Chip makers and research lines that still run 200 mm wafers need to etch or strip one face of a wafer without harming the other. In a bath both faces get wet, and a whole batch shares one liquid. We need a single-wafer spin processor, with its own supply of two chemicals, that takes wafers from cassettes, treats, rinses and dries them, and returns them unattended.

The two are chosen from dilute hydrofluoric acid, nitric acid and ammonia. While one face is treated, the other must stay dry, and the wafer may be touched only at its edge. Vacuum handling is allowed before and after. Used chemicals are reclaimed, so they must not mix with each other or with rinse water. Operators load cassettes by hand in a clean room and must not be able to reach anything that moves.

We expect to sell 30 a year. This is a premium product: yield and safety come before price.

| Item | Target or limit |
|---|---|
| Wafer | 200 mm, 0.725 mm thick |
| Cassettes | two, open, 25 slots at 6.35 mm, first slot 25.4 mm up; standing 900 ± 10 mm above the floor |
| Output | at least 40 wafers an hour on a 60 s recipe |
| Spin speed | at least 2,500 rpm |
| Each chemical | at least 1.2 l/min, up to 50 °C |
| Aim of every jet | within 3 mm of the wafer's centre |
| Chemical on hand | at least 40 l of each; a leak of all of it stays inside |
| Process unit, operator's panel included, hoses aside | 2.0 m wide, 2.5 m deep, 2.4 m high |
| Dry mass, everything | at most 1,300 kg |
| Closing force of any powered guard | at most 75 N (ISO 14120) |
| House supplies | 400 V three-phase 16 A; air 6 bar; nitrogen 2 bar; exhaust pipes 110 and 160 mm |

The designer's answer:

## What the brief asks of the machine

Forty wafers an hour leave 90 s each, so 30 s remain for the exchange after a 60 s recipe. A wafer weighs 53 g, or 0.5 N. The hard loads come from speed, acid and people. I design the spindle for 3,000 rpm and the plastics for 60 °C, to keep a margin on both.

## Choices that set the layout

| Question | Chosen | Rejected, and why |
|---|---|---|
| Holding the wafer | nitrogen cushion, six edge pins | A vacuum chuck touches the dry face. Pins alone leave it open to mist. |
| Keeping liquids apart | chuck sinks to one of three fixed gutters | A moving bowl would drag three drains and three exhaust pipes along. |
| Reaching two cassettes | robot on a track | From a fixed axis midway, the fork would enter at atan(207/345) = 31° to the slots. |
| Forks | two, stacked | One fork might meet the rate, but would carry finished wafers where untreated ones have lain. |
| Electrics | closed column at the side | Under the deck they would save 310 mm of width, but lie below every leak. |

From front to rear stand cassettes, robot and chuck. The chemicals stand in two separate cabinets, one for each, linked by hoses.

## Getting a fork between wafers

The slots leave 6.35 − 0.725 = 5.6 mm between wafers. A 2 mm fork leaves 1.8 mm above and below. Between the hand and the wafer's centre lie 158 mm. Even if the two prongs' combined 40 mm width ran all the way, the wafer would bend alumina by about 0.07 mm. PEEK, at 4 GPa, would sag over 6 mm, a whole slot.

Each arm has two links of 149.5 mm. Belts on 28 and 14 teeth keep the fork straight, so one motor drives each reach. At the end of the arm's travel the wafer's centre is 563 mm from the robot's axis; the chuck needs 520. The upper fork carries the finished wafers.

## A chuck that grips without power

Nitrogen leaves 48 slanted 1 mm holes. At 120 l/min that is 0.002 m³/s through 37.7 mm², or 53 m/s. The wafer should float at about 0.3 mm, which must be tested.

A ring gear of 192 teeth turns six eccentric pins of 12 teeth. Six degrees of the ring swing the pins 96°. Open, they clear 204.3 mm; empty and shut, they close to 198.2 mm, so they always reach the wafer.

Three springs of 1 N/mm close them. With a wafer in, each is compressed 7.6 mm. That gives 3 × 7.6 × 60 / 96 = 14 N mm at each pin and, over 2.4 mm, 6 N at the edge before friction. At 3,000 rpm the pin's 0.2 g head pulls back with 2 N.

An actuator in the rotor would need a rotating air feed. Instead, a rod rises from below and holds the ring while the spin motor turns the chuck 6°. Fully open, the springs ask 3 × 12.3 N × 60 mm = 2.2 N m; the motor is rated at 2.4. Friction comes on top, so the motor's peak torque has to be checked against both. The rod takes 57 N sideways in a PEEK guide. Switches must prove it down before the chuck spins.

The forks hold the wafer from below, so a 24 mm pad rises through the fork's 36 mm notch and takes it over. Its 20 mm cup holds 22 N at −70 kPa. The pad then sinks 0.5 mm below the chuck's face and stays clear of the wafer during treatment.

## Three levels, one bowl

The gutters stand 60 mm apart. Their 244 mm mouths leave 5 mm round the chuck. The two lower ones return chemical to the cabinets; the top one takes rinse water to waste. A ball screw lifts the chuck, and a bellows closes the bowl below.

The spindle's PVDF sleeve hangs from its top. Over 292 mm and 40 K it outgrows the aluminium inside by about 1.3 mm, so its foot has 2 mm of play.

Each swing arm carries two nozzles side by side, 303 mm out, on a pivot 303 mm from the chuck's axis. A nozzle 10 mm aside passes √(303² + 10²) − 303 = 0.2 mm from the centre.

## Keeping people and acid out

Two shutters rise behind the openings, watched by a light curtain. The drives stay without torque until both are shut. At 4.5 bar a 16 mm cylinder pushes 90 N; the shutter, with its strap, magnet and the cylinder's carriage, weighs 17 N, which leaves 73 N. At the full 6 bar it would exceed 75 N, so the regulator is part of the guard and sits behind a locked door. A rise of 0.1 bar already adds 2 N and uses up the margin, so before release it must be set to 4 bar: 80 − 17 = 63 N. The vacuum ejectors share this air and have to be tested at that pressure. The model gives only the regulator's range, 0.5 to 8 bar; the setting isn't in it yet.

A 10 mm wall on foam tape parts the column from the wet room, and a fan blows room air into the column. A tray under the chamber falls to a leak probe. In each supply cabinet the tank stands in a welded sump.

The canister bay's lid has no stay and is held open by hand. It could drop on someone lifting in a canister of acid, so it needs a stay that locks it open.

The stowed canister dispense heads carry no hoses yet, and the bare suction tube fits any canister. It must end in the head keyed to its chemical, or a cabinet could draw the wrong one.

## Materials and processes for 30 a year

No injection mould pays at this number. Plastic sheet is routed, most rings are turned, and plastic boxes are welded.

| Pieces | Material | Process, and what it asks |
|---|---|---|
| Frame | S235 tube 40 × 40 × 5 | sawn, welded, powder-coated; the wall holds an M5 thread |
| Skin | flame-retardant PP, 15 mm | routed; thinned to 4 mm behind the stop button, which clamps thin panels only |
| Panes, shutters | polycarbonate, 5 and 6 mm | routed, rounded corners |
| Stage plates, robot links | aluminium 6061-T6 | milled or routed, anodised; shallow seats line up the rails |
| Forks | alumina | pressed with their vacuum channel, fired, lapped |
| Bowl and gutters | PP | turned from plate and pipe; 22° ramps let the O-rings in |
| Chuck | PVDF | turned; a jig guides the slanted drill |
| Pins, ring gear | PEEK | turned or milled, then hobbed |
| Spindle | stainless 316L | turned, ground, balanced |
| Nozzles | PFA | turned, gun-drilled |
| Supply cabinets | PP and PVC | routed, mostly welded |

Servos, ball screws, rails, bearings, cylinders, pumps, valves, heaters, fan filters and most controls are bought.

## Order of assembly

1. Weld, coat and level the frame.
2. Build the robot on its bed and bring it in from the front; bring the chuck lift in from the rear.
3. Fit tray, decks, spindle and swing pedestals. Lower the bowl over the spindle, then gutters, lid and chuck.
4. Add swing arms, rear wall, drains and exhaust stack.
5. Fit stations, shutters, panels, electrics, roof and fan filters.
6. Build and connect the supply cabinets, test for leaks, teach the robot and prove the interlocks.

## Check against the brief

| Target | Verdict |
|---|---|
| Wafer, dry underside | pins fit 200 mm; dryness to be tested |
| Cassettes | met: two, at 900 mm (± 10 allowed); both forks reach all 25 slots, which lie 925 to 1,078 mm up, as both travel from 891 to 1,173 mm |
| 40 an hour | to be tested |
| 2,500 rpm | motor rated 3,000; smooth running to be tested |
| 1.2 l/min, 50 °C | set for 1.5 l/min; flow and heating to be tested |
| Jets within 3 mm | 0.2 mm by geometry; play in the swing gearboxes to be tested |
| 40 l of each | met: the tank holds 50 l brimful, and 45 l up to its second-highest level sensor |
| Leak of all of it stays inside | missed: the sump of 668 × 580 × 195 mm, less the tank's foot, holds 65 l, but the hoses across the floor to the process unit have no second wall. Before acid flows, each chemical hose needs a sealed outer tube with a leak sensor, as it lies lower than the sump. The tray under the chamber, 1,070 × 914 mm and on average 16.6 mm deep, holds only 16 l; that a leak there shuts off the feed is to be tested |
| Size | met: 1.79 × 2.27 × 2.17 m of 2.0 × 2.5 × 2.4 m, at the console's widest swing |
| 1,300 kg | estimated 1,050 kg, of which 300 for the cabinets; to be weighed |
| 75 N | 73 N calculated at 4.5 bar; to be tested, as the margin is thin; 63 N at 4 bar |
| House supplies | estimated 6 kW, 8.7 A a phase if balanced; to be tested. The 110 mm stack and 160 mm stubs fit the exhaust pipes; the use of air and nitrogen has to be worked out |
| Liquids kept apart | a gutter for each; carry-over to be tested. Missed for drips: those from both parked chemical nozzles join the rinse water on its way to waste, so each nozzle's parking well needs a separate drain line |
| Resistance to the three chemicals | not shown: ammonia can attack the FKM seals, and strong nitric acid attacks PP and PEEK. Once the buyer names the strengths, each wetted material must be soaked at 50 °C, and replaced if it fails |
| Nothing moving within reach | guarded and interlocked; to be tested |
| Price | not costed |

Weak spots that stay open:

- Changing one cassette stops the whole machine; the output has to be worked out with these stops.
- At the lowest gutter the jet falls 184 mm, so splashing needs a trial.
- The steel springs and bearing inside the chuck rely on nitrogen to keep acid away, so a loss of nitrogen must shut the chemical valves.
- The canister stands ahead of a cabinet's front feet, so the rear feet must be anchored.
- The drip tray and control boxes are routed from solid plate, which wastes material that welded sheet would save.

design.py (build123d, millimetres) builds the pieces and their assembly, and ends with product, the parts list, where each made piece names the folder of its shop programs. Part 1 of 13:

FILE: design.py
"""Single-wafer wet spin processor for 200 mm wafers, with its two chemical supply cabinets."""
import math
from functools import cache
from itertools import accumulate, cycle
from typing import NamedTuple

from build123d import *


# ---- Fits and finishes
PRESS, PLASTIC_PRESS, SEAL_PRESS, JOURNAL, SLIP, RUN, REAMING_STOCK = 0.02, 0.1, 0.3, 0.01, 0.02, 0.1, 0.2  # on the diameter; a bearing's seat is N7, its journal m5
LEAD_IN, LONG_LEAD_IN = 0.5, 1  # chamfers of 45 degrees at which fits are entered
EDGE_BREAK = 0.3  # on cut edges that a hand meets
PEG_D, PEG_LENGTH, PEG_HOLE, STUD_D, STUD_LENGTH = 5, 4, 5.2, 6, 8  # locating pegs and studs of small bought units
WHITE, IVORY, BEIGE, RED, BLACK = "#ecebe8 plastic", "#f4f0e2 plastic", "#bdb6a2 plastic", "#c01c24 plastic", "black plastic"
PAINT, ALU, STEEL, GREY, SMOKED = "white paint", "aluminium", "stainless steel", "#8f9194 plastic", "#2e2838 plastic"
AL, SS = "aluminium 6061-T6", "stainless steel 316L"

# ---- Process unit: skin
HALF_WIDTH, COLUMN_RIGHT, BOTTOM, TOP = 630, 940, 100, 2050
DEPTH = 1800
SKIN, GAP, PANE, PANE_LAP = 15, 2, 5, 20
LOW_SEAM, HIGH_SEAM = 865, 1415
WINDOW_X, WINDOW_Z = (-392, 392), (1520, 1938)
STATION_X, OPENING_WIDTH, OPENING_Z = 207, 364, (877, 1315)
CURTAIN_X, CURTAIN_Z, CURTAIN_LEAD_Z = 417, (877, 1347), 1315
STOP_AT, SOCKET_AT, TOWER_AT = (523, 0, 1149), (909, 0, 1145), (777, 0, 1664)
PANEL_LOCKS_X, PANEL_LOCK_Z, PANEL_PINS_X, PANEL_PIN_D = (-500, 573), 763, (-480, 480), 8
NARROW_DOOR_X, NARROW_DOOR_Z, NARROW_HINGES_Z, NARROW_LOCK_X, NARROW_LOCKS_Z = (645, 888), (148, 868), (252, 764), 716, (192, 824)
HATCH_X, HATCH_Z = (686, 893), (1600, 1945)
HANDLER_DOOR_Y, PROCESS_DOOR_Y, SIDE_DOOR_Z = (90, 745), (815, 1135), (890, 1875)
HANDLER_WINDOW_Y, PROCESS_WINDOW_Y, SIDE_WINDOW_Z = (180, 655), (865, 1085), (1000, 1770)
ELECTRICAL_DOOR_Y, ELECTRICAL_DOOR_Z = (70, 900), (680, 1875)
SERVICE_DOOR_X, SERVICE_DOOR_Z, SERVICE_SWITCH_Z = (-560, 400), (320, 1320), 1100
BOLT_D, BOLT_X, BOLT_RANGE = 6, -3, (0, 8)  # of the guard locks
CONTROL_HOLE, CONTROL_KEY, CONTROL_ROOM, STOP_WEB = 22.3, 3.2, 50, 4  # 22 mm control units to IEC 60947-5-1, in panels to 6 thick
HINGE_LEAF, HINGE_PITCH, LOCK_GRIP, CAM_REACH = 8, 28, 21.2, 48
DOOR_RANGE, LOCK_RANGE = (0, 180), (0, 90)

# ---- Frame of square tube
TUBE, TUBE_WALL, TUBE_CORNER = 40, 5, 6  # the wall takes an M5 thread one diameter long
POST_X = (-HALF_WIDTH + SKIN + TUBE / 2, 625, COLUMN_RIGHT - SKIN - TUBE / 2)
POST_Y = (SKIN + TUBE / 2, 780, 1310, DEPTH - SKIN - TUBE / 2)
BASE_Z, WAIST_Z, HEAD_Z, CROWN_Z = BOTTOM + TUBE / 2, 855, 1918, TOP - SKIN - TUBE / 2
ROOM_X = (POST_X[0] + TUBE / 2, POST_X[1] - TUBE / 2)
ROOM_CENTRE, ROOM_WIDTH = sum(ROOM_X) / 2, ROOM_X[1] - ROOM_X[0]
TRACK_RAILS_Y, SHELF_RAILS_Y, FEET_Y, COLUMN_RAILS_Z = (385, 585), (95, 195), (220, 1580), (BASE_Z, 915, 1540, CROWN_Z)
WALL_SCREWS_Z, DECK_SCREWS_X = (300, 700, 1250, 1820), (-540, -230, -150, 570)
FOOT_PLATE, ANCHOR_LUG, KEEPER = 12, 55, (50, 30, 6)
INNER_WALL_X = (POST_X[1] + TUBE / 2, POST_X[1] + TUBE / 2 + 10)
WELD_VENT, WELD_VENT_INSET = 3.2, 90
FLOOR_Z, COLUMN_FLOOR, WELL_FLOOR = 130, 4, 2

# ---- Clean room
DECK_Z, DECK_Y, DECK_SEAM = (855, 875), (748, POST_Y[2] + TUBE / 2), -188
WALL, WALL_Z, WING_Y, NICHE_X = 8, (DECK_Z[1], CROWN_Z - TUBE / 2 - 1), 1140, (DECK_SEAM, 452)
DECK_SENSOR_AT, DECK_SENSOR_STUD, SENSOR_CABLE_X = (434, 1147), 30, 262
BASIN_X, BASIN_Y, BASIN_FLOOR, BASIN_DRAIN_AT = (DECK_SEAM + 8, 490), (1120, DECK_Y[1] - 8), DECK_Z[1] - 5, (10, 1270)  # behind the collector
SHELF_Z, SHELF_Y, SHELF_SLOTS_X = (835, 845), (33, 245), (30, 92, 322, 384, 446, 508)
STATION_Z, STATION_WIDTH, STATION_Y, CHEEK_X = (890, 900), 210, (66, 258), 80
CASSETTE_Y, FIRST_SLOT, SLOT_PITCH = 160, 25.4, 6.35  # open 200 mm cassette of 25 slots
SHUTTER_RANGE, SHUTTER_Y, SHUTTER_Z = (0, 460), (20, 26), (405, 865)
GUIDE_GROOVE, GUIDE_GROOVE_Y, CYLINDER_CARRIAGE_Z = 8, (SHUTTER_Y[0] - 0.3, SHUTTER_Y[1] + 0.3), (170, 240)
CROSS_TUBES_Y, IONIZERS_X, IONIZER_LENGTH, IONIZER_Z = (270, 965), (47, -4), 725, (1832, 1878)
FAN_FILTERS_Y, FAN_FILTER = (400, 995), (1175, 575)  # standard fan filter size
FAN_FILTER_FIXINGS, FAN_FILTER_SLOT = (FAN_FILTER[0] - 18, 460), (8.5, 5.8)  # the slots (ISO 273 coarse) take up the scatter of its sheet frame
PORTS_X, PORTS_Z = (-420, -340, -260, -180, -100, -20, 60, 140), 260  # two feeds, two returns, drain, water, nitrogen, air
UNION_STUD, SUMP_STUD = 35, 15
MANIFOLD_SOCKET = UNION_STUD - SKIN + 1.5

# ---- Consoles and electrics
CONSOLE_AT, CONSOLE_TURN, CONSOLE_RANGE, SWIVEL_STAND_OFF = (787, 1420), -12, (-18, 42), 45
TOWER_NECK, TIER = 120, 59
CONSOLE_GLANDS_AT, PLUG_AT, TOWER_LEAD_RISE = [(690, 0, 1410), (868, 0, 1410)], (1060, -130, 33), 32
MONITOR, MONITOR_AT = (345, 50, 274), (0, -100, 79)
KEYBOARD, KEYBOARD_AT, KEYBOARD_TILT = (465, 205, 12), (-4, -125, -142), 21
KEY_PITCH, COMPACT_KEY_PITCH, KEY_WELL, KEY_HEIGHT = 20, 18, 3, 7
TYPING_KEYS = ([1] * 15, [*[1] * 13, 2], [1.5, *[1] * 12, 1.5], [1.75, *[1] * 11, 2.25], [2.25, *[1] * 10, 1.75, 1], [1, 1, 1, 6, *[1] * 6])  # widths in pitches
COMPACT_KEYS = ([1] * 15, [*[1] * 12, 2, 1], [1.5, *[1] * 11, 1.5, 1], [1.75, *[1] * 11, 1.25, 1], [2.25, *[1] * 9, 1.75, 1, 1], [1.5, 1.25, 1.25, 5, *[1] * 6])
KNUCKLE_WIDTH, KNUCKLE_RISES, SWIVEL_DROP, SWIVEL_PLATE, LEVER_STUD = 84, (22, 36), 40, 11, 12

# ---- Electrical column
GEAR_PLATE, GEAR_PLATE_Y, GEAR_PLATE_Z, DIN_RAILS_Z = 2, (85, 915), (740, 1840), (1700, 1450, 1130, 850)
GEAR_FACE = INNER_WALL_X[1] + GEAR_PLATE
DUCT, DUCT_WALL, DUCT_SLOT, DUCT_PITCH = (40, 60), 2, 8, 20
DUCTS_Z, RISERS_Y, RISER_Z = (1810, 1570, 1310, 970), (125, 875), (780, 1840)
ISOLATOR_SIZE, BREAKERS_SIZE, CONTACTOR_SIZE, POWER_SUPPLY_SIZE = (72, 85, 75), (162, 85, 75), (45, 85, 100), (60, 125, 125)  # wide, high, deep
SAFETY_RELAY_SIZE, CONTROLLER_SIZE, AMPLIFIER_SIZE, DRIVER_SIZE, TERMINALS_SIZE = (45, 100, 115), (320, 100, 80), (55, 170, 170), (30, 110, 90), (420, 90, 78)
PCB, PCB_RISE, PCB_HOLES, PCB_TERMINAL_ROW = (160, 72, 1.6), 20, (148, 60), 29
PCB_CHAIN_X, PCB_SUPPLY_X, PCB_LEAK_X, PCB_RELAY_X, PCB_STATUS_X = (-50, -30, -10, 10, 30, 50), -50, -30, -10, 30
MAINS_GLAND_AT, ROOF_GLAND_AT, LINK_GLANDS_AT = (720, 600, FLOOR_Z), (700, RISERS_Y[1], TOP), [(x, DEPTH, PORTS_Z) for x in (780, 730)]
EARTH_POINTS, CLINCH_D = [(GEAR_FACE, 780, 770), (720, 780, FLOOR_Z + COLUMN_FLOOR)], 6.4
VENTS_Z, PANEL_SWITCH_Z, CABINET_SWITCH_Z, MAGNET_OFFSET = (450, 1800), 600, 1600, 40
GAS_PANEL_Y, GAS_PANEL_Z, REGULATORS_X, REGULATOR_Z = (SKIN + TUBE, SKIN + TUBE + 20), (FLOOR_Z + COLUMN_FLOOR, COLUMN_RAILS_Z[1] - 7), (760, 840), 675  # air, nitrogen
ISLAND_STATIONS, ISLAND_PITCH = 13, 16
ISLAND_LENGTH = ISLAND_STATIONS * ISLAND_PITCH + 4
LINE_SPREAD, CHAMBER_LINES = 0.3, (7, 8, 6, 6, *[4] * 10)  # lines share a hole on a radius of 0.3 x its size; their diameters
PASSES = {"stop": (72, 1150, 8), "stations": (125, 700, 24), "shutters": (90, 175, 24), "robot": (650, 230, 40), "chamber": (1100, 620, 63),  # y, z and size of the inner wall's holes
          "doors": (965, 1960, 20), "ionizer": (981, 1880, 8), "tray": (1400, 420, 16), "water": (1365, 420, 16), "blow": (1580, 500, 16), "cushion": (1580, 460, 16),
          "nitrogen": (1670, PORTS_Z, 16), "air": (1700, PORTS_Z, 16), "wafer sensor": (1380, 1860, 16), "exhaust": (1360, 1095, 16),
          "guards": (76, 1385, 20), "service door": (1690, 1945, 16)}
GLANDED = ("tray", "water", "blow", "cushion", "nitrogen", "air", "wafer sensor", "exhaust", "service door")  # M16 x 1.5

# ---- Wet room under and behind the deck
TRAY_Y, TRAY_Z, TRAY_RIM, TRAY_RAIL_Y = (830, DEPTH - SKIN - 1), (BOTTOM + TUBE, BOTTOM + TUBE + 30), 20, 930
TRAY_FLOOR, TRAY_FALL = 9, 0.6  # the floor's thickness at the probe, and its slope in degrees
LEAK_PROBE, LEAK_GAP, TRAY_PROBE_AT = 203, 2, (520, 1725)
SEAL_BAR, WALL_TAPE, TAPE_GAP = (8, 25), (3, 8), 2  # thick and wide; the tape is squeezed by a third
SEAL_BAR_Y = POST_Y[3] - (TUBE + SEAL_BAR[1]) / 2
INTAKES_Z, INTAKE_R = (1250, 1550, 1850), 33

# ---- Ball screw stages (size 15 guides, 16 mm screws, 60 mm servos)
PLATE, SEAT, SEAT_CORNER = 15, 3, 5
GUIDE_WIDTH, GUIDE_HEIGHT, GUIDE_HOLE_PITCH, BLOCK_HOLES, TRACK_HOLES, MAST_HOLES = 15, 28, 60, 26, 12, 8
SCREW_HEIGHT, DRIVE_BLOCK_LENGTH, DRIVE_BLOCK_WIDTH, TAIL_BLOCK_WIDTH = 35, 76, 84, 72
LOCK_NUT_Z, LOCATING_Z, BEARING_RING_D = (46, 54), (54, 70), 30
SERVO, SERVO_PILOT, SERVO_CIRCLE, SERVO_SOCKET = 60, 50, 70, (0, -52, -50)
BUFFER_D, SHAFT_FLAT, COUPLING_SCREWS_Z = 16, 1, (17, 38)
MAST_WIDTH, MAST_FACE, MAST_GUIDE_PITCH = 300, 135, 80
MAST_SCREW_AT = (-105, MAST_FACE - SCREW_HEIGHT)
CARRIAGE_Y = (MAST_FACE - GUIDE_HEIGHT - 20, MAST_FACE - GUIDE_HEIGHT)
PLATFORM, CARRIAGE_WIDTH, CARRIAGE_DROP, CARRIAGE_BLOCKS_Z = 12, 124, 137, (-109, -45)

# ---- Transfer robot
ROBOT_Y = 505
TRACK_RANGE, ROBOT_LIFT_RANGE, TURN_RANGE, REACH_RANGE = (-2 * STATION_X - 10, 10), (-20, 275), (-100, 200), (-12, 80)
BED_X, BED_Y, BED_TOP = (-560, 440), (290, 605), BOTTOM + TUBE + PLATE
TRACK_GUIDES_Y, TRACK_BLOCKS_X, TRACK_SCREW_Y, TRACK_MOTOR_X, NUT_BRACKET_X = (-90, 45), (-100, 100), -170, -450, -110
SADDLE_FRONT, SADDLE_Z = -125, (BED_TOP + GUIDE_HEIGHT, BED_TOP + GUIDE_HEIGHT + PLATE)
ROBOT_MOTOR_Z, ROBOT_PLATFORM_Z, ROBOT_LID_Z, COVER_FRONT, COVER_SHEET = 283, 392, (710, 722), -106, 1.5
TRACK_SCREW_END, ROBOT_SCREW_END = 630, ROBOT_LID_Z[0] - ROBOT_MOTOR_Z
COLUMN_D, COLUMN_Z, TURRET_Z = 170, (417, 816), (805, 819)
COLUMN_WALL, COLUMN_SEAT_D, COLUMN_BASE_Z, ACTUATOR_LENGTH, ACTUATOR_BORE, ACTUATOR_SOCKET = 8, 156, (414, 428), 105, 22, (23, 19, -115)
SHOULDER_X, SHOULDER_Y, LINK, FOLD = 40, -24, 149.5, 23
SHOULDER_R, ELBOW_R, WRIST_R = 36, 32, 28
LARGE_TEETH, SMALL_TEETH, BELT_PITCH, BELT_WIDTH, BELT_BACK, BELT_CORD = 28, 14, 5, 9, 1.7, 0.57  # toothed belt HTD 5M
GROOVE_WIDTH, GROOVE_DEPTH, LOWER_TEETH_Z, UPPER_TEETH_Z = 3, 2.2, (12.5, 22), (44.5, 54)
LARGE_RIM_D, SMALL_RIM_D, PULLEY_FOOT_D, PULLEY_SPIGOT_D, PULLEY_SPIGOT = 47, 25, 40, 30, 11
LARGE_ROOM_R, SMALL_ROOM_R, BELT_ROOF, FOREARM_FLOOR = 24.5, 14, 23, 43  # the belts' rooms in the links
SHOULDER_FLANGE_D, SHOULDER_FLANGE_Z, ELBOW_SPIGOT_D, ELBOW_POST_TOP = 36, (20, 25), 20, 52
PULLEY_SCREW_Z, KEY_HOLE, TURRET_SPOT_FACE, COLUMN_SPOT_FACE = -8, 3.5, (8, 35), (5, 43.5)  # spot faces: across, and how far from the shoulder's axis
IDLER_D, IDLER_HEIGHT, IDLER_AT, IDLER_TRAVEL, IDLER_FLOOR = 12, 17.5, (LINK / 2, 17), 8, 5
ARM_BEARING, ELBOW_BEARING, WRIST_BEARING_Z = (15, 26, 5), (25, 41, 8), 50  # bore, outside and width of the cross-roller bearings
ELBOW_BEARING_Z = 26
ARM_BORE, REACH_LENGTH, REACH_COLLAR, REACH_SOCKET, POST_WINDOW_Z = 8, 110, 12, (0, 33, -95), 12
BUSH_D, BUSH_BORE, BUSH_COLLAR_D, BUSH_COLLAR, BUSH_FOOT = 10, 7, 13, 2, 56
UPPER_ARM_Z, FOREARM_Z, LINK_LID, WRIST_TOP = (5, 34), (37, 60), 3, 65  # heights over the turret
FORK_Z, FORK_PITCH, FORK_THICK, FORK_WIDTH, FORK_NOTCH = 77, 12.7, 2, 76, 36
FORK_ROOT, HAND_NOSE, WAFER_REACH, FORK_TIP = 100, 130, 288, 313  # from the wrist
HAND_WIDTH, HAND_PLATE, HAND_BOSS_D, HAND_POST_X, BRIDGE_Z, MAPPER_HEIGHT = 66, 5, 36, (-100, -68), 95, 11
FORK_PORT, FORK_CLAMP, FORK_COVER, SUCTION_X, SUCTION_Y, TUBE_GROOVE = 115, 2, 0.4, 28, (-300, -202), (4, 3.5)
CABLE_RUN_Z, CABLE_LANES, CABLE_SHELF_X, CABLE_WINDOW_X = (230, 480), [19, 25, 31, *range(37, 78, 8)], (-320, 480), (72, 136)

# ---- Chuck lift
LIFT_RANGE, SPINDLE_OFFSET = (-170, 0), 75
LIFT_MOTOR_Z, LIFT_PLATFORM_Z, LIFT_SCREW_END = 380, 770, 440
LIFT_CHEEK, LIFT_PLATFORM_FRONT, MAST_POST_SCREWS_Z = 12, -SPINDLE_OFFSET - 70, (280, 420, 600, 800)

# ---- Collector
CHAMBER_X, CHAMBER_Y = 157, 1025
DRUM_R, DRUM_WALL, DRUM_Z, LID_TOP, MOUTH_R = 250, 12, (910, 1090), 1122, 122
CLAMP_BEARINGS = (220, 320, 70)
LEVEL_PITCH, GUTTER_WALL_R, GUTTER_RIM = 60, (184, 192), 9
SEAL_RAMP, SEAL_RELIEF, RELIEF_Z = 3, 1.2, (10.5, 49.5)  # in the drum's bore; heights over each gutter's foot
BREATHERS, BREATHER_D, BREATHER_R, COLLAR_BORE, BELLOWS_D, DECK_HOLE_D = 4, 6, 69, 102, 140, 152
GUTTER_LIP, SKIRT_R, SKIRT, FLOOR_COLLAR_Z = 44, (172, 176), 16, DRUM_Z[0] - 5
CUP_HEIGHT, CUP_FLOOR, CUP_WELLS_X, CUP_DRAINS_AT, CUP_DRAIN_D = 14, 3, [(130, 150), (153, 215)], [(140, -76), (163, -8)], 16  # wells and drains
GUTTERS_Z = [DRUM_Z[0] + k * LEVEL_PITCH for k in range(3)]
DRAIN_D, DRAIN_WALL, DRAIN_LENGTH, DRAIN_RISE, DRAIN_DEPTH, FLOOR_DRAIN_R, DRAIN_SPIGOT_D = 20, 2, 190, 24, 13, 213, 19
DRAIN_SEAL_D, DRAIN_SOCKET_D, DRAIN_BEND, DRAIN_LEG, DRAIN_LEAN = 26, 27, 14, 90, 35
EXHAUST_D, EXHAUST_WALL, EXHAUST_RISE, EXHAUST_X, GUTTER_VENTS, GUTTER_VENT_D, GUTTER_VENT_RISE = 40, 2.5, 30, -90, 16, 10, 51
SPOUT_Y, SPOUT_MITRE, EXHAUST_Y, EXHAUST_SLEEVE = (222, 264), 22, (266, 385), 30  # from the chamber's axis
STACK_D, STACK_WALL, STACK_Y, STACK_Z, STACK_FLOOR, STACK_SHELF = 110, 5, 425, (1120, 2130), 10, 12
DAMPER_HOUSING_D, DAMPER_HOUSING_Z, DAMPER_FLAT_X, EXHAUST_SENSOR_LENGTH = 140, (880, 1140), -30, 40
DAMPER_THREAD, DAMPER_PITCH, DAMPER_TRAVEL, DAMPER_KNOB_D, DAMPER_CONE_D = 36, 2, 18, 50, 33
DAMPER_THREAD_Z, DAMPER_KNOB_Z = (45, 84), (DAMPER_HOUSING_D / 2 + DAMPER_TRAVEL, 104)  # from the stack's axis

# ---- Chuck; heights are from its top face
WAFER_D, WAFER_GAP = 200, 0.3
CHUCK_Z, CHUCK_R, CHUCK_DEPTH, CHUCK_TURN = 1135, 117, 45, 7
PIN_COUNT, PIN_D, PIN_HEIGHT = 6, 4, 14
MODULE, RING_TEETH, PIN_TEETH, PIN_SHIFT, BACKLASH, GRIP_RANGE = 1, 192, 12, 0.3, 0.1, (0, 6)
PIN_THROW, PIN_THROW_ANGLE, PIN_FOOT_D = 2.4, 124, 5  # empty, the necks close to 198.2 (199.2 at 60 C), and the heads open to 204.3
PIN_NECK_D, PIN_NECK, PIN_COLLAR_D, PINION_POCKET_D, SLING_D, WEEP_D = 3.2, 1.5, 10, 16, 1.5, 2
PIN_CIRCLE_R = MODULE * (RING_TEETH + PIN_TEETH) / 2
GRIP_CENTRING = 1.7  # the pins' tips then stand 0.1 off a wafer on the raised pad
CHUCK_TOP_Z, MIDDLE_DISC_Z, GEAR_Z, GEAR_FLOOR = (-14, 0), (-20, -14), (-28, -21), -30
BOSS_R, BOSS_D, BOSS_PLAY, ROD_R, ROD_D, ROD_NOSE = 60, 12, 0.5, 39, 6, 12
SPRING_R, SPRING_D, SPRING_WIRE, SPRING_COILS, SPRING_FITTED, SPRING_FREE = 60, 8, 0.8, 10, 28, 34
GAS_CHAMBER_R, GAS_CHAMBER_ROOF, PURGE_R, PURGE_D = 84, -8, 26, 2
GAS_WELL_D, GAS_WELL_FLOOR, LANCE_PORT_D, LANCE_PORT_Z = 14, -27, 4.2, -23
GEAR_ROOM_R, LEDGE_R, CHUCK_SKIRT, SKIRT_GAP = 98, 103, 8, 0.6
SEAL_COLLAR, SEAL_COLLAR_WALL, SEAL_COLLAR_GAP, CHAMBER_RAMP = 5, 2, 0.15, (0.5, 1.3)
CHAMBER_CORD, CHAMBER_GLAND, CHAMBER_GROOVE, CHAMBER_SEAL_Z = 2, 1.6, 2.6, -11.8  # radial gland of the O-ring 164 x 2
PAD_D, PAD_Z, PAD_STEM, PAD_CUP_D, PAD_CUP, POCKET_LEAD_IN = 24, (-4, -0.5), 5, 20, 0.5, 1.5
OUTLET_RINGS_R, OUTLETS, OUTLET_D, OUTLET_SLANT = (80, 84, 88), 16, 1, 45
CHUCK_FACE_R, EDGE_RING_Z, EDGE_RING_GAP, EDGE_SCREW_R, EDGE_FOOT_D = 99, (-4, 1), 1.5, 109, 10

# ---- Spindle; heights are from the lift platform
HOUSING_HEIGHT, HOUSING_FLANGE, SLEEVE_D, NOSE_CAP, SPIN_PILOT_D, SPIN_PILOT, SPIN_FLANGE = 306, 12, (100, 94), 12, 60, 3, 15
SPIN_MOTOR_Z, SPIN_SOCKET, ROTOR_SCREWS_Z, SPINDLE_BORE, LANCE_D, LANCE_BORE, LANCE_THREAD = (-134, -12), (71, 0, -100), -34, 10, 8, 5, 15
LOWER_BEARING_Z, UPPER_BEARING_Z, CUFF_D, CUFF, ROD_TUBE_BEARING, ROD_DUCT, ROD_GROOVE = (-3, 9), (293, 306), 120, 10, 22, 13, 8
SLEEVE_END_PLAY, NIPPLE_R, NIPPLE_THREAD, NIPPLE_BORE, NIPPLE_LENGTH = 2, 54.5, 6, 4, 45
SLEEVE_FOOT_Z = (HOUSING_FLANGE + SLEEVE_END_PLAY, HOUSING_FLANGE + SLEEVE_END_PLAY + CUFF)
ROD_RANGE, PAD_RANGE, NOSE_RECESS_D, NOSE_FLOAT = (0, 25), (0, 12), 56, 0.3
CHUCK_SEAT, CHUCK_SEAT_D, CHUCK_SPIGOT_D, CHUCK_SPIGOT = CHUCK_Z - CHUCK_DEPTH - LIFT_PLATFORM_Z, 60, 28, 4
LANCE_BEARING_Z, LANCE_BEARING_RELIEF, NOSE_SEAL_D, NOSE_SEAL, WIPER_D, WIPER = (CHUCK_SEAT - 3, CHUCK_SEAT + 2), (18, 3), 66, 4, 108, 5
ROD_GUIDE_D, ROD_GUIDE, ROD_WIPER_D, ROD_WIPER = 14, 60, 9, 3
ROD_BORE, ROD_STEM_D, ROD_STEM_Z, ROD_CYLINDER_NOSE, ROD_PISTON_Z = 10, 4, (15, 23), 8, (-56, -50)  # heights from the cylinder's shoulder
ROD_PORTS_AT, ROD_SWITCH_AT = [(0, 0, -70), (0, 9, -18)], (0, -8, -58)
CAPILLARY_D, CAPILLARY_WALL, PAD_CASE, PAD_ROD_END, TEE_LENGTH, TEE_PORT = 2, 0.3, 53, -70, 34, (20, 0, -11)

# ---- Dispensers; heights are from the deck
DISPENSE_REACH, PEDESTAL_HEIGHT, DISPENSE_ARM = 303, 245, (40, 48)
RINSE_BEARING, RINSE_PARK, RINSE_RANGE, RINSE_ARM_Z = 148, -29, (0, 45), 325
MEDIA_BEARING, MEDIA_PARK, MEDIA_RANGE, MEDIA_ARM_Z = 45, 33, (-50, 0), 410
VALVE_DISCS_Z, NOZZLE_TIP, NOZZLE_PITCH = (298, 350), 282, 20
SWING_BEARING_Z, SWING_SCREW_Z, SWING_SOCKET_D, SWING_SOCKET_Z, NOZZLE_BORE = 14, 6, 12, (-15, 17), 4
NOZZLE_SHANK, NOZZLE_THREAD = 12, 24  # M12 and its length
FLARE_D, FLARE_Z, FLARE_NUT_Z = 6.4, (12, 20), (2, 24)  # flare fitting for 6.35 tube; heights over the arm
VALVE_DISC, VALVE_R, VALVE_STUD = 12, 27, 17

# ---- Supply cabinets; x is from a cabinet's middle, y from its face, z down from its top
SUPPLY_AT, SUPPLY_PITCH, SUPPLY_HEIGHT, SUPPLY_FLOOR = (1785, 2180, 1690), 700, 1630, 25
SUPPLY_DEPTH, SUMP_TOP = 610, -1410
SUPPLY_OPENING, SUPPLY_OPENING_Z, REBATE, REBATE_DEPTH = 568, (-1209, -221), 15, 8
BAR_Z, VENT_ROW_Z, VENT_COUNT, VENT_PITCH = (-663, -600), -1247, 17, 36
FASCIA, FASCIA_WIDTH, FASCIA_Z = 3, 594, (-135, -20)
SUPPLY_STOP_AT, LIGHT_SWITCH_AT, KEY_SWITCH_AT, DRAIN_SWITCH_AT = (0, -79), (-268, -78), (-181, -50), (58, -54)
DISPLAY_AT, GAUGES_X, GAUGE_Z = (200, -49), (157, 243), -102
SUPPLY_HINGES_Z, STUB_AT, STUB_D, STUB_HEIGHT = (-507, -305), (15, 490), 160, 90
BAY_WIDTH, BAY_DEPTH, BAY_BOTTOM, BAY_SLOPE, SILL_Z, FLAP = 640, 275, -1545, 40, (-1465, -1315), 6
LID_PIN_Z, HINGE_BLOCK, HINGE_NOSE, INNER_BLOCK_X, OUTER_BLOCK_X, LID_RANGE = -654, (65, 42, 16), 6, 160, 226, (0, 90 + BAY_SLOPE)
RACK_X, RACK_Y, RACK_HOLES_Z, HEAD_D, DIVIDER_X, LID_PIN_D = 263, -120, (-803, -860, -917, -974), 38, 165, 6
HEAD_COLLAR_D = 40
TANK_AT, TANK_D, TANK_TOP, LEVEL_SENSORS_Z = (-195, 290), 250, -425, (-470, -545, -996, -1048, -1273)
SIGHT_D, SIGHT_R, SIGHT_BEARING, SIGHT_Z = 16, 171, -75, (-1560, -375)  # its ends
CONTROL_BOX_X, CONTROL_BOX_Y, CONTROL_BOX_Z, CONTROL_BOX_WALL = (-302, 278), (60, 70), (-136, -18), 5  # y: the faces of its back
CONTROL_ENTRY_X, STOP_ENTRIES_X, CONTROL_ENTRY_Z = 60, (-140, 225), -95
VENT_UNION_AT, VENT_LUG, TANK_VENT_HEIGHT = (STUB_AT[0] - 58, STUB_AT[1]), 40, 120
STUB_WALL, TANK_WALL, QUIVER_D, QUIVER_WALL = 5, 8, 75, 3
PUMP_AT, PUMP_SHELVES_Z, PUMP_RISE, PUMP_FOOT, BOARD_Y, PORT_RISE, VALVE_REACH = (185, 300), (-1060, -1400), 125, 12, 200, 45, 42
FILTER_AT, LINE_GAUGE_AT, LAMP_AT, SPRAY_GUN_AT = (225, -440), (170, -375), (215, -250), (-85, -280)
FEED_X, MANIFOLD_Z, HAND_VALVE_Z, FLOW_METER_Z, HAND_VALVE_RANGE = -15, -275, -352, -505, (0, 90)
BYPASS_VALVE_AT, DRAIN_VALVE_AT, FILL_VALVE_AT = (80, MANIFOLD_Z), (115, -550), (50, -750)
HEATER_AT, HEATER_OUTLET_X, PILOT_AT, PILOT_SIZE, AIR_X, AIR_LINES_Z = (285, -600), 316, (50, -95), (300, 70, 85), 245, (-75, -115, -95)
TANK_PORTS_AT, TANK_VENT_AT, TANK_LID, SUMP_PROBE_AT = [(70, 40), (20, 75), (55, -45), (-70, -30)], (0, -80), 25, (295, 192)  # suction, return, circulation, sight tube
TRUNK_AT, TRUNK_GLAND_D, HEATER_LEAD_AT, ELBOW_LEG, WATER_X, SUPPLY_PORTS_Z = (70, -320), 32, (262, -205), 87, -50, -1500
DOOR_STUD_AT, DOOR_SWITCH_Z, LID_SWITCH_BACK, LID_LEAD_AT, BAY_DRAIN_X, BAY_VENT_Z = (-262, -405), -201, 65, (-272, -780), 215, -1405
SUPPLY_CONSOLE_AT, SUPPLY_CONSOLE_RANGE, SUPPLY_MONITOR_AT = (338, -412), (0, 100), (-250, -185, 272)
SUPPLY_KEYBOARD, SUPPLY_KEYBOARD_AT, SUPPLY_KEYBOARD_TILT = (345, 126, 14), (-270, -208, 40), 58
SWITCH_BOX, SWITCH_BOX_Z, SWITCH_BOX_SEAM = (300, 250), (-715, -268), -487
BOX_GLANDS_AT, SERVICE_PLUG_AT, BOX_RAIL_Z = [(x, 70, SWITCH_BOX_Z[0]) for x in (110, 160, 215, 255)], (78, 35, SWITCH_BOX_Z[0]), -490
SIDE_SHELF, SIDE_SHELVES_Z = (350, 400), (-1183, -1458)


# ======== Ways, patterns and features ========
HOME = [Location()]
UP, DOWN, RIGHT, LEFT, BACK, FRONT = (0, 0, 1), (0, 0, -1), (1, 0, 0), (-1, 0, 0), (0, 1, 0), (0, -1, 0)
CUT = Mode.SUBTRACT
CAP, SUNK, BUTTON, GRUB = "ISO4762", "ISO10642", "ISO7380", "ISO4026"
HEADS = {CAP: "Cap screw", SUNK: "Countersunk screw", BUTTON: "Button screw", GRUB: "Set screw"}
CLEARANCE = {3: 3.4, 4: 4.5, 5: 5.5, 6: 6.6}
CAP_HEAD = {3: 5.5, 4: 7, 5: 8.5, 6: 10}
THREAD_RUN_ON = {3: 1.2, 4: 1.2, 5: 1.2, 6: 1.5}


def sin(angle):
    return math.sin(math.radians(angle))


def cos(angle):
    return math.cos(math.radians(angle))


def span(size, centre=0):
    return (centre - size / 2, centre + size / 2)


def grown(limits, by):
    return (limits[0] - by, limits[1] + by)


def middle(limits):
    return sum(limits) / 2


def grid(xs, ys, zs):
    """Every point of the rows xs, ys, zs; a row may be a single number."""
    xs, ys, zs = ([v] if isinstance(v, (int, float)) else v for v in (xs, ys, zs))
    return [(x, y, z) for x in xs for y in ys for z in zs]


def circle_of(radius, count, z, start=0):
    return [(radius * cos(start + 360 * k / count), radius * sin(start + 360 * k / count), z) for k in range(count)]


def row(count, pitch):
    return [(k - (count - 1) / 2) * pitch for k in range(count)]


def facing(point, way, x=None):
    return Location(Plane(point, x_dir=x, z_dir=way))


def spots(points):
    return [Pos(*point) for point in points]


def on(frames, *places):
    return [frame * place for frame in frames for place in places]


def point_of(frame, point=(0, 0, 0)):
    return [round(v, 3) for v in (frame * Pos(*point)).position]


def way_of(frame, way=UP):
    return [round(v, 5) for v in (frame * Pos(*way)).position - frame.position]


def across(axis, level):
    """The sketch plane square to an axis, and the way of that axis. Sketches read (y, z), (x, z) or (x, y)."""
    return {"x": (Plane.YZ.offset(level), RIGHT), "y": (Plane.XZ.offset(-level), BACK), "z": (Plane.XY.offset(level), UP)}[axis]


def prism(corners, limits, axis="z", mode=Mode.ADD):
    """An outline of (u, v) or (u, v, radius), extruded between two levels of an axis."""
    plane, way = across(axis, min(limits))
    with BuildSketch(plane) as outline:
        Polygon(*[corner[:2] for corner in corners], align=None)
        for u, v, radius in (corner for corner in corners if len(corner) > 2 and corner[2]):
            fillet(outline.vertices().sort_by_distance((u, v, 0))[0], radius)
    extrude(outline.sketch, amount=max(limits) - min(limits), dir=way, mode=mode)


def block(xs, ys, zs, r=0, axis="z", mode=Mode.ADD):
    """A block between limits; r rounds the edges that run along the axis."""
    limits, us, vs = {"x": (xs, ys, zs), "y": (ys, xs, zs), "z": (zs, xs, ys)}[axis]
    (u0, u1), (v0, v1) = sorted(us), sorted(vs)
    prism([(u0, v0, r), (u1, v0, r), (u1, v1, r), (u0, v1, r)], limits, axis, mode)


def rods(d, length, points, way=UP, mode=Mode.ADD):
    with Locations(*[facing(point, way) for point in points]):
        Cylinder(d / 2, length, align=(Align.CENTER, Align.CENTER, Align.MIN), mode=mode)


def disc(d, zs, at=(0, 0), mode=Mode.ADD):
    rods(d, zs[1] - zs[0], [(*at, zs[0])], UP, mode)


def bore(d, zs, at=(0, 0)):
    disc(d, zs, at, CUT)


def pipe(outside, inside, zs):
    disc(outside, zs)
    bore(inside, zs)


def hexagon(flats, zs):
    with BuildSketch(Plane.XY.offset(zs[0])) as outline:
        RegularPolygon(flats / 2, 6, major_radius=False)
    extrude(outline.sketch, amount=zs[1] - zs[0], dir=UP)


def turned(profile, mode=Mode.ADD):
    """A profile of (radius, z), revolved about z."""
    with BuildSketch(Plane.XZ) as outline:
        Polygon(*profile, align=None)
    revolve(outline.sketch, Axis.Z, mode=mode)


def lead_ins(builder, *rims, size=LEAD_IN):
    """Chamfers the mouths of bores and the ends of shafts; each is given by its nominal diameter and its z."""
    circles = builder.edges().filter_by(GeomType.CIRCLE)
    chamfer([edge for d, z in rims for edge in circles if abs(2 * edge.radius - d) < 0.6 and abs(edge.arc_center.Z - z) < 0.01], size)


def broken_edges(builder, axis):
    """Chamfers a plate's edges on both faces."""
    chamfer(builder.faces().filter_by(axis).edges(), EDGE_BREAK)


def arc_slot(radius, angles, width, zs):
    with BuildSketch(Plane.XY.offset(zs[0])) as slot:
        SlotArc(Edge.make_circle(radius, start_angle=angles[0], end_angle=angles[1]), width)
    extrude(slot.sketch, amount=zs[1] - zs[0], dir=UP, mode=CUT)


def link(r0, r1, length, zs, mode=Mode.ADD):
    """Two circles on the x axis and their tangents."""
    s = (r0 - r1) / length
    c = math.sqrt(1 - s * s)
    with BuildSketch(Plane.XY.offset(zs[0])) as outline:
        with BuildLine():
            near = ThreePointArc((r0 * s, r0 * c), (-r0, 0), (r0 * s, -r0 * c))
            far = ThreePointArc((length + r1 * s, -r1 * c), (length + r1, 0), (length + r1 * s, r1 * c))
            Line(near @ 1, far @ 0)
            Line(far @ 1, near @ 0)
        make_face()
    extrude(outline.sketch, amount=zs[1] - zs[0], dir=UP, mode=mode)


class Screws(NamedTuple):
    """A set of screws: clear over the grip, threaded beyond it. Each place has z out of the head, in the product's frame.
    On stages, robot and spindle, screws that go into metal take thread locker."""
    name: str
    head: str
    d: int
    length: int
    grip: float
    places: list


def screws(name, head, d, length, grip, points, way, frames=HOME):
    return Screws(name, head, d, length, grip, on(frames, *[facing(point, way) for point in points]))


@cache
def screw_hole(head, d, length, grip):
    clear, rim, end = CLEARANCE[d] / 2, 1.12 * d, -length - THREAD_RUN_ON[d]
    mouth = [(rim, 0), (clear, clear - rim)] if head == SUNK else [(clear, 0)]
    with BuildPart() as p:
        turned([(0, 0), *(mouth + [(clear, -grip)] if grip else []), (d / 2, -grip), (d / 2, end), (0, end)])
    return p.part


def drilled(d, depth):
    """A blind hole with the drill's point."""
    with BuildPart() as p:
        turned([(0, 0), (d / 2, 0), (d / 2, -depth), (0, -depth - 0.3 * d)])
    return p.part


def screws_in(box, places, fixing):
    """The places, in a piece's own frame, of the screws of a set that enter its box in any of its copies."""
    found = {}
    for local in (place.inverse() * screw for place in places for screw in fixing.places):
        ends = point_of(local, (0, 0, -0.1)), point_of(local, (0, 0, -fixing.length))
        if all(min(a, b) < high and max(a, b) > low for a, b, low, high in zip(*ends, box.min, box.max)):
            found[tuple(round(v, 1) for v in ends[0])] = local
    return list(found.values())


def holes(builder, places, *fixings):
    """Clearance holes, countersinks and tapped holes for sets of screws, in a piece whose copies stand at places."""
    box = builder.part.bounding_box()
    for fixing in fixings:
        cutter = screw_hole(*fixing[1:5])
        if found := screws_in(box, places, fixing):
            with Locations(*found):
                add(cutter, mode=CUT)


def peg_holes(places, depth, frame=HOME[0]):
    """Holes for the locating pegs of bought units, in a plate that stands in a frame."""
    for peg in (frame.inverse() * place for place in places):
        rods(PEG_HOLE, depth, [point_of(peg)], way_of(peg, DOWN), CUT)


def stud_hole(place):
    """A blind M6 hole for a bought unit's stud."""
    rods(STUD_D, STUD_LENGTH + THREAD_RUN_ON[STUD_D], [point_of(place)], way_of(place, DOWN), CUT)


def thread(d, start, end, male=True, pitch=None):
    return {"male": male, "d": d, "pitch": pitch or {3: 0.5, 4: 0.7, 5: 0.8, 6: 1, 8: 1.25, 10: 1.5, 12: 1.75, 16: 2}[d], "from": start, "to": end}


def stud(d, zs, pitch=None):
    return [thread(d, (0, 0, zs[0]), (0, 0, zs[1]), pitch=pitch)]


def tapped(places, fixing):
    """The tapped holes of a bought unit that a set of screws goes into."""
    own = [places[0].inverse() * screw for screw in fixing.places[:len(fixing.places) // len(places)]]
    return [thread(fixing.d, point_of(s, (0, 0, -fixing.grip)), point_of(s, (0, 0, -fixing.length - THREAD_RUN_ON[fixing.d])), False) for s in own]


# ======== Parts list ========
PIECES, COPIES, BODIES = {}, {}, {"frame": []}


def title(make):
    return make.__name__.removeprefix("make_").replace("_", " ").capitalize()


def made(material, finish, **more):
    def listed(make):
        PIECES[title(make)] = {"folder": make.__name__.removeprefix("make_"), "material": material, "finish": finish, **more}
        return cache(make)
    return listed


def bought(name, finish=STEEL, grams=None, **more):
    def listed(make):
        PIECES[title(make)] = {"bought": name, "finish": finish, **({"grams": grams} if grams else {}), **more}
        return cache(make)
    return listed


def placed(name, shape, places, bodies):
    first = len(COPIES.setdefault(name, []))
    for k in range(len(places)):
        COPIES[name].append(f"{name}-{first + k + 1}")
        BODIES.setdefault(bodies[k * len(bodies) // len(places)], []).append(COPIES[name][-1])
    return [place * shape for place in places]


def copies(make, places, *bodies):
    """A piece at each of its places, dealt evenly to the bodies named (the frame if none is)."""
    return placed(title(make), make(), places, bodies or ["frame"])


def screw_name(fixing):
    return f"{HEADS[fixing.head]} M{fixing.d}x{fixing.length}"


def fitted(fixing, *bodies, **special):
    """The screws of a set. Plain stainless screws of one size are one line of the parts list; the set's name stands for its share of them."""
    name = fixing.name if special else screw_name(fixing)
    PIECES[name] = {"bought": f"{fixing.head} M{fixing.d}x{fixing.length}", "finish": STEEL, **special}
    shapes = placed(name, make_screw(*fixing[1:4]), fixing.places, bodies or ["frame"])
    COPIES[fixing.name] = COPIES[name][-len(shapes):]
    return shapes


# ---- Frame and skin: places and screws
POST_MIDDLE = (BASE_Z + CROWN_Z) / 2
BASE_RAILS, TOP_RAILS = (spots(grid(POST_X, DEPTH / 2, z)) for z in (BASE_Z, CROWN_Z))
FRONT_SILL = [Pos(ROOM_CENTRE, POST_Y[0], BASE_Z)]
TRACK_RAILS = spots(grid(ROOM_CENTRE, TRACK_RAILS_Y, BASE_Z))
MAST_RAILS = spots(grid(ROOM_CENTRE, POST_Y[1], (BASE_Z, DECK_Z[0] - TUBE / 2)))
MAST_POST_Z = (BASE_Z + TUBE / 2, DECK_Z[0] - TUBE)
MAST_POST = [Pos(CHAMBER_X, POST_Y[1], middle(MAST_POST_Z))]
DECK_RAILS = spots([*grid(ROOM_CENTRE, POST_Y[2:], BASE_Z), (ROOM_CENTRE, POST_Y[2], DECK_Z[0] - TUBE / 2), (ROOM_CENTRE, TRAY_RAIL_Y, BASE_Z)])
ROOF_RAILS = spots(grid(ROOM_CENTRE, (POST_Y[0], *POST_Y[2:]), CROWN_Z))
COLUMN_RAILS = spots([*grid(middle(POST_X[1:]), POST_Y[0], COLUMN_RAILS_Z), *grid(middle(POST_X[1:]), POST_Y[3], (BASE_Z, CROWN_Z))])
FRONT_POSTS, SIDE_POSTS, REAR_POSTS = (spots(grid(xs, ys, POST_MIDDLE)) for xs, ys in ((POST_X, POST_Y[0]), (POST_X[:2], POST_Y[1:3]), (POST_X, POST_Y[3])))
LONG_TIES, SHORT_TIES = (spots(grid(POST_X[:2], middle(ys), (WAIST_Z, HEAD_Z))) for ys in (POST_Y[:2], POST_Y[1:3]))
SHELF_RAILS = spots(grid(ROOM_CENTRE, SHELF_RAILS_Y, SHELF_Z[0] - TUBE / 2))
CROSS_TUBES = spots(grid(ROOM_CENTRE, CROSS_TUBES_Y, HEAD_Z))
FEET = spots(grid(POST_X, FEET_Y, 0))
IONIZERS = [Pos(x, y) for x, y in zip(IONIZERS_X, CROSS_TUBES_Y)]
HANGERS = on(IONIZERS, Pos(-282, 0), Pos(290, 0))
WAFER_SENSOR = [Pos(90, CROSS_TUBES_Y[1] + TUBE / 2, HEAD_Z)]
NICHE_WALLS, DECK_SENSOR = spots(grid(grown(NICHE_X, WALL / 2), 0, 0)), [Pos(*DECK_SENSOR_AT, BASIN_FLOOR)]
STATIONS = [Pos(x, 0) for x in span(2 * STATION_X)]
FRONT_LOCATORS, REAR_LOCATORS = (on(STATIONS, *spots(grid(span(pitch), y, STATION_Z[1]))) for pitch, y in ((120, 82), (170, 224)))
CASSETTE_SENSORS = on(STATIONS, Pos(0, CASSETTE_Y, STATION_Z[1]))
CHEEKS = on(STATIONS, Pos(-CHEEK_X, 0), Pos(CHEEK_X, 0))
SHUTTER_GUIDES = [Pos(x, 0) for x in row(3, 2 * STATION_X)]
CURTAINS = [Pos(-CURTAIN_X, 0), Pos(CURTAIN_X, 0, sum(CURTAIN_Z)) * Rot(0, 180, 0)]
FAN_FILTERS = spots(grid(ROOM_CENTRE, FAN_FILTERS_Y, TOP))
GUARD_LOCKS, BOLT_BODIES = spots(grid(POST_X[0], (680, 1020), HEAD_Z - TUBE / 2)), ("handler door bolt", "process door bolt")
DOOR_SWITCHES = [facing((POST_X[2], POST_Y[0] + TUBE / 2, CABINET_SWITCH_Z), FRONT, LEFT), facing((ROOM_X[1], POST_Y[0], PANEL_SWITCH_Z), RIGHT, BACK),
                 facing((ROOM_X[0], POST_Y[3], SERVICE_SWITCH_Z), LEFT, FRONT)]  # x points away from the guard
GUARD_STRIKERS, GUARD_MAGNETS = (on(units, facing((-TUBE / 2, 0, -MAGNET_OFFSET), RIGHT)) for units in (GUARD_LOCKS, DOOR_SWITCHES))
SHUTTER_SWITCHES = on(STATIONS, facing((0, SKIN, SHUTTER_Z[1] + SHUTTER_RANGE[1] + 21), BACK, RIGHT))
SHUTTER_MAGNETS = on(STATIONS, facing((0, SHUTTER_Y[1], SHUTTER_Z[1] - 9), BACK, RIGHT))
PORTS = [facing(point, BACK) for point in grid(PORTS_X, DEPTH, PORTS_Z)]

DOORS = ("narrow door", "handler door", "process door", "electrical door", "service door")
HINGES = [facing(point, out, toward) for points, out, toward in (
    (grid(NARROW_DOOR_X[1] - GAP / 2, 0, NARROW_HINGES_Z), FRONT, LEFT),
    (grid(-HALF_WIDTH, HANDLER_DOOR_Y[0] + GAP / 2, grown(SIDE_DOOR_Z, -130)), LEFT, BACK),
    (grid(-HALF_WIDTH, PROCESS_DOOR_Y[1] - GAP / 2, grown(SIDE_DOOR_Z, -130)), LEFT, FRONT),
    (grid(COLUMN_RIGHT, ELECTRICAL_DOOR_Y[1] - GAP / 2, grown(ELECTRICAL_DOOR_Z, -130)), RIGHT, FRONT),
    (grid(SERVICE_DOOR_X[1] - GAP / 2, DEPTH, grown(SERVICE_DOOR_Z, -100)), BACK, LEFT)) for point in points]
FIXED_PEGS, MOVING_PEGS = (spots(grid(x, span(HINGE_PITCH), 0)) for x in span(HINGE_PITCH))
LOCKED = ("lower panel", "lower panel", "narrow door", *DOORS)
LOCK_BODIES = [f"lock {k + 1}" for k in range(len(LOCKED))]

LOCKS = [facing((PANEL_LOCKS_X[0], 0, PANEL_LOCK_Z), FRONT, LEFT), facing((PANEL_LOCKS_X[1], 0, PANEL_LOCK_Z), FRONT, UP),
         facing((NARROW_LOCK_X, 0, NARROW_LOCKS_Z[0]), FRONT, DOWN), facing((NARROW_LOCK_X, 0, NARROW_LOCKS_Z[1]), FRONT, UP),
         facing((-HALF_WIDTH, 680, WAIST_Z + 95), LEFT, DOWN), facing((-HALF_WIDTH, 880, WAIST_Z + 95), LEFT, DOWN),
         facing((COLUMN_RIGHT, POST_Y[0] + 95, middle(ELECTRICAL_DOOR_Z)), RIGHT, FRONT), facing((POST_X[0] + 95, DEPTH, middle(SERVICE_DOOR_Z)), BACK, LEFT)]
KEEPERS = [lock * Pos(0, 0, -SKIN) * place for lock, place in zip(LOCKS, (
    Pos(50, 0), Pos(45, -7) * Rot(0, 0, 90), Pos(37, 0) * Rot(0, 0, 90), Pos(46, 0), *[Pos(50, 0)] * 4))]
PANEL_PINS = [facing((x, 5, BASE_Z), BACK) for x in PANEL_PINS_X]

SUPPLIES = [Pos(SUPPLY_AT[0] + k * SUPPLY_PITCH, *SUPPLY_AT[1:]) for k in range(2)]
SWIVELS = [Pos(CONSOLE_AT[0], -SWIVEL_STAND_OFF, CONSOLE_AT[1]), SUPPLIES[1] * Pos(SUPPLY_CONSOLE_AT[0], -SWIVEL_STAND_OFF, SUPPLY_CONSOLE_AT[1])]
CONSOLES = [SWIVELS[0] * Rot(0, 0, CONSOLE_TURN), SWIVELS[1]]
CONSOLE_BODIES = ("console", "supply console")
MONITORS = [CONSOLES[0] * Pos(*MONITOR_AT), CONSOLES[1] * Pos(*SUPPLY_MONITOR_AT)]
KEYBOARDS = [CONSOLES[0] * Pos(*KEYBOARD_AT) * Rot(KEYBOARD_TILT, 0, 0), CONSOLES[1] * Pos(*SUPPLY_KEYBOARD_AT) * Rot(SUPPLY_KEYBOARD_TILT, 0, 0)]
SWIVEL_LEVER = facing((0, 0, -SWIVEL_DROP), DOWN, FRONT) * Rot(0, 0, 8)
KNUCKLE_LEVER = facing((SUPPLY_MONITOR_AT[0] + KNUCKLE_WIDTH / 2, SUPPLY_MONITOR_AT[1] + 4, SUPPLY_KEYBOARD_AT[2] + KNUCKLE_RISES[1]), RIGHT, FRONT) * Rot(0, 0, -20)
STOP_BUTTONS = [facing(STOP_AT, FRONT), *on(SUPPLIES, facing((SUPPLY_STOP_AT[0], -FASCIA, SUPPLY_STOP_AT[1]), FRONT))]
TOWER = [Pos(*TOWER_AT)]
TOWER_TIERS = [TOWER[0] * Pos(0, -48, TOWER_NECK + TIER * k) for k in range(5)]
DIN_RAILS, CROSS_DUCTS = ([facing((GEAR_FACE, middle(GEAR_PLATE_Y), z), RIGHT, BACK) for z in zs] for zs in (DIN_RAILS_Z, DUCTS_Z))
RISER_DUCTS = [facing((GEAR_FACE, y, middle(RISER_Z)), RIGHT, UP) for y in RISERS_Y]


def on_rail(rail, *xs):
    return [rail * Pos(x, 0) for x in xs]


ISOLATOR, BREAKERS, CONTACTORS, POWER_SUPPLY = (on_rail(DIN_RAILS[0], *xs) for xs in ([-270], [-130], [10, 70], [200]))
SAFETY_RELAY, CONTROLLER, BOARD_CARRIER = (on_rail(DIN_RAILS[1], x) for x in (-270, -60, 230))
AMPLIFIERS, STEPPER_DRIVERS, TERMINALS = on_rail(DIN_RAILS[2], *[x - 50 for x in row(7, 80)]), on_rail(DIN_RAILS[2], 250, 290), DIN_RAILS[3:]
GUARD_CONTROLLER, BRAKING_RESISTOR = on_rail(DIN_RAILS[1], 125), on_rail(DIN_RAILS[0], 280)
ISOLATOR_HANDLE, HANDLE_PEG = on(ISOLATOR, Pos(0, 0, COLUMN_RIGHT - GEAR_FACE)), Pos(0, 22)
INTERLOCK_BOARD = on(BOARD_CARRIER, Pos(0, 0, PCB_RISE))
COMPUTER, VALVE_ISLAND, GAS_CONTROLLER = ([facing((INNER_WALL_X[1], y, z), RIGHT, BACK)] for y, z in ((300, 420), (1050, 480), (1480, 480)))
WATER_VALVE = [facing((INNER_WALL_X[0], 1450, PORTS_Z), LEFT, UP)]
FOOT_PEG = Pos(12, 0)
REGULATORS = [facing((x, GAS_PANEL_Y[1], REGULATOR_Z), BACK, RIGHT) for x in REGULATORS_X]
COLUMN_FAN = [facing((middle(POST_X[1:]), DEPTH - SKIN, VENTS_Z[1]), FRONT, RIGHT)]
EARTH_LUGS = [facing(point, way, FRONT) for point, way in zip(EARTH_POINTS, (RIGHT, UP))]
TRAY_SLOPE = Pos(*TRAY_PROBE_AT, TRAY_Z[0] + TRAY_FLOOR) * Rot(-TRAY_FALL, 0, 0)
TRAY_PROBE = [Pos(*TRAY_PROBE_AT, TRAY_Z[0] + TRAY_FLOOR + LEAK_GAP + LEAK_PROBE)]
WALL_GLANDS, CHAMBER_ENTRY = ([facing((INNER_WALL_X[0], *PASSES[name][:2]), LEFT, BACK) for name in names] for names in (GLANDED, ["chamber"]))
SEAL_BARS = [Pos(INNER_WALL_X[0] - TAPE_GAP - SEAL_BAR[0] / 2, SEAL_BAR_Y, POST_MIDDLE)]

BEHIND_POSTS = SKIN + TUBE
FRONT_SCREWS = screws("Front panel screw", CAP, 5, 50, TUBE, grid((POST_X[0], POST_X[1] - 8), BEHIND_POSTS, (950, 1350, 1480, 1740, 1965)), BACK)
COLUMN_FRONT_SCREWS = screws("Column front screw", CAP, 5, 50, TUBE, [*grid(672, BEHIND_POSTS, COLUMN_RAILS_Z), *grid(POST_X[2], BEHIND_POSTS, (180, 520, 1000, 1450, 1965))], BACK)
LEFT_WALL_SCREWS = screws("Left wall screw", SUNK, 5, 20, SKIN, grid(-HALF_WIDTH, POST_Y, WALL_SCREWS_Z), LEFT)
RIGHT_WALL_SCREWS = screws("Right wall screw", SUNK, 5, 20, SKIN, grid(COLUMN_RIGHT, POST_Y[::3], WALL_SCREWS_Z), RIGHT)
INNER_WALL_SCREWS = screws("Inner wall screw", SUNK, 5, 16, 10, [*grid(INNER_WALL_X[1], POST_Y[1:3], WALL_SCREWS_Z), *grid(INNER_WALL_X[1], (1500, 1700), CROWN_Z)], RIGHT)
WALL_EDGE_SCREWS = screws("Wall edge screw", SUNK, 5, 20, 10 + TAPE_GAP, grid(INNER_WALL_X[1], SEAL_BAR_Y, [POST_MIDDLE + z for z in row(7, 295)]), RIGHT)
GAS_PANEL_SCREWS = screws("Gas panel screw", SUNK, 5, 25, 20, grid(POST_X[2], GAS_PANEL_Y[1], (240, 580, 860)), BACK)
REAR_SCREWS = screws("Rear cover screw", SUNK, 5, 20, SKIN, grid(POST_X[::2], DEPTH, WALL_SCREWS_Z), BACK)
ROOF_SCREWS = screws("Roof screw", SUNK, 5, 20, SKIN, grid(POST_X[::2], (350, DEPTH - 350), TOP), UP)
BACK_WALL_SCREWS = screws("Back wall screw", SUNK, 5, 16, WALL, grid(POST_X[:2], DECK_Y[1] + WALL, (950, 1450, 1950)), BACK)
BULKHEAD_SCREWS = screws("Bulkhead screw", SUNK, 5, 16, WALL, grid((-500, -60, 530), POST_Y[1] - TUBE / 2 - WALL, (BASE_Z, DECK_Z[0] - TUBE / 2)), FRONT)
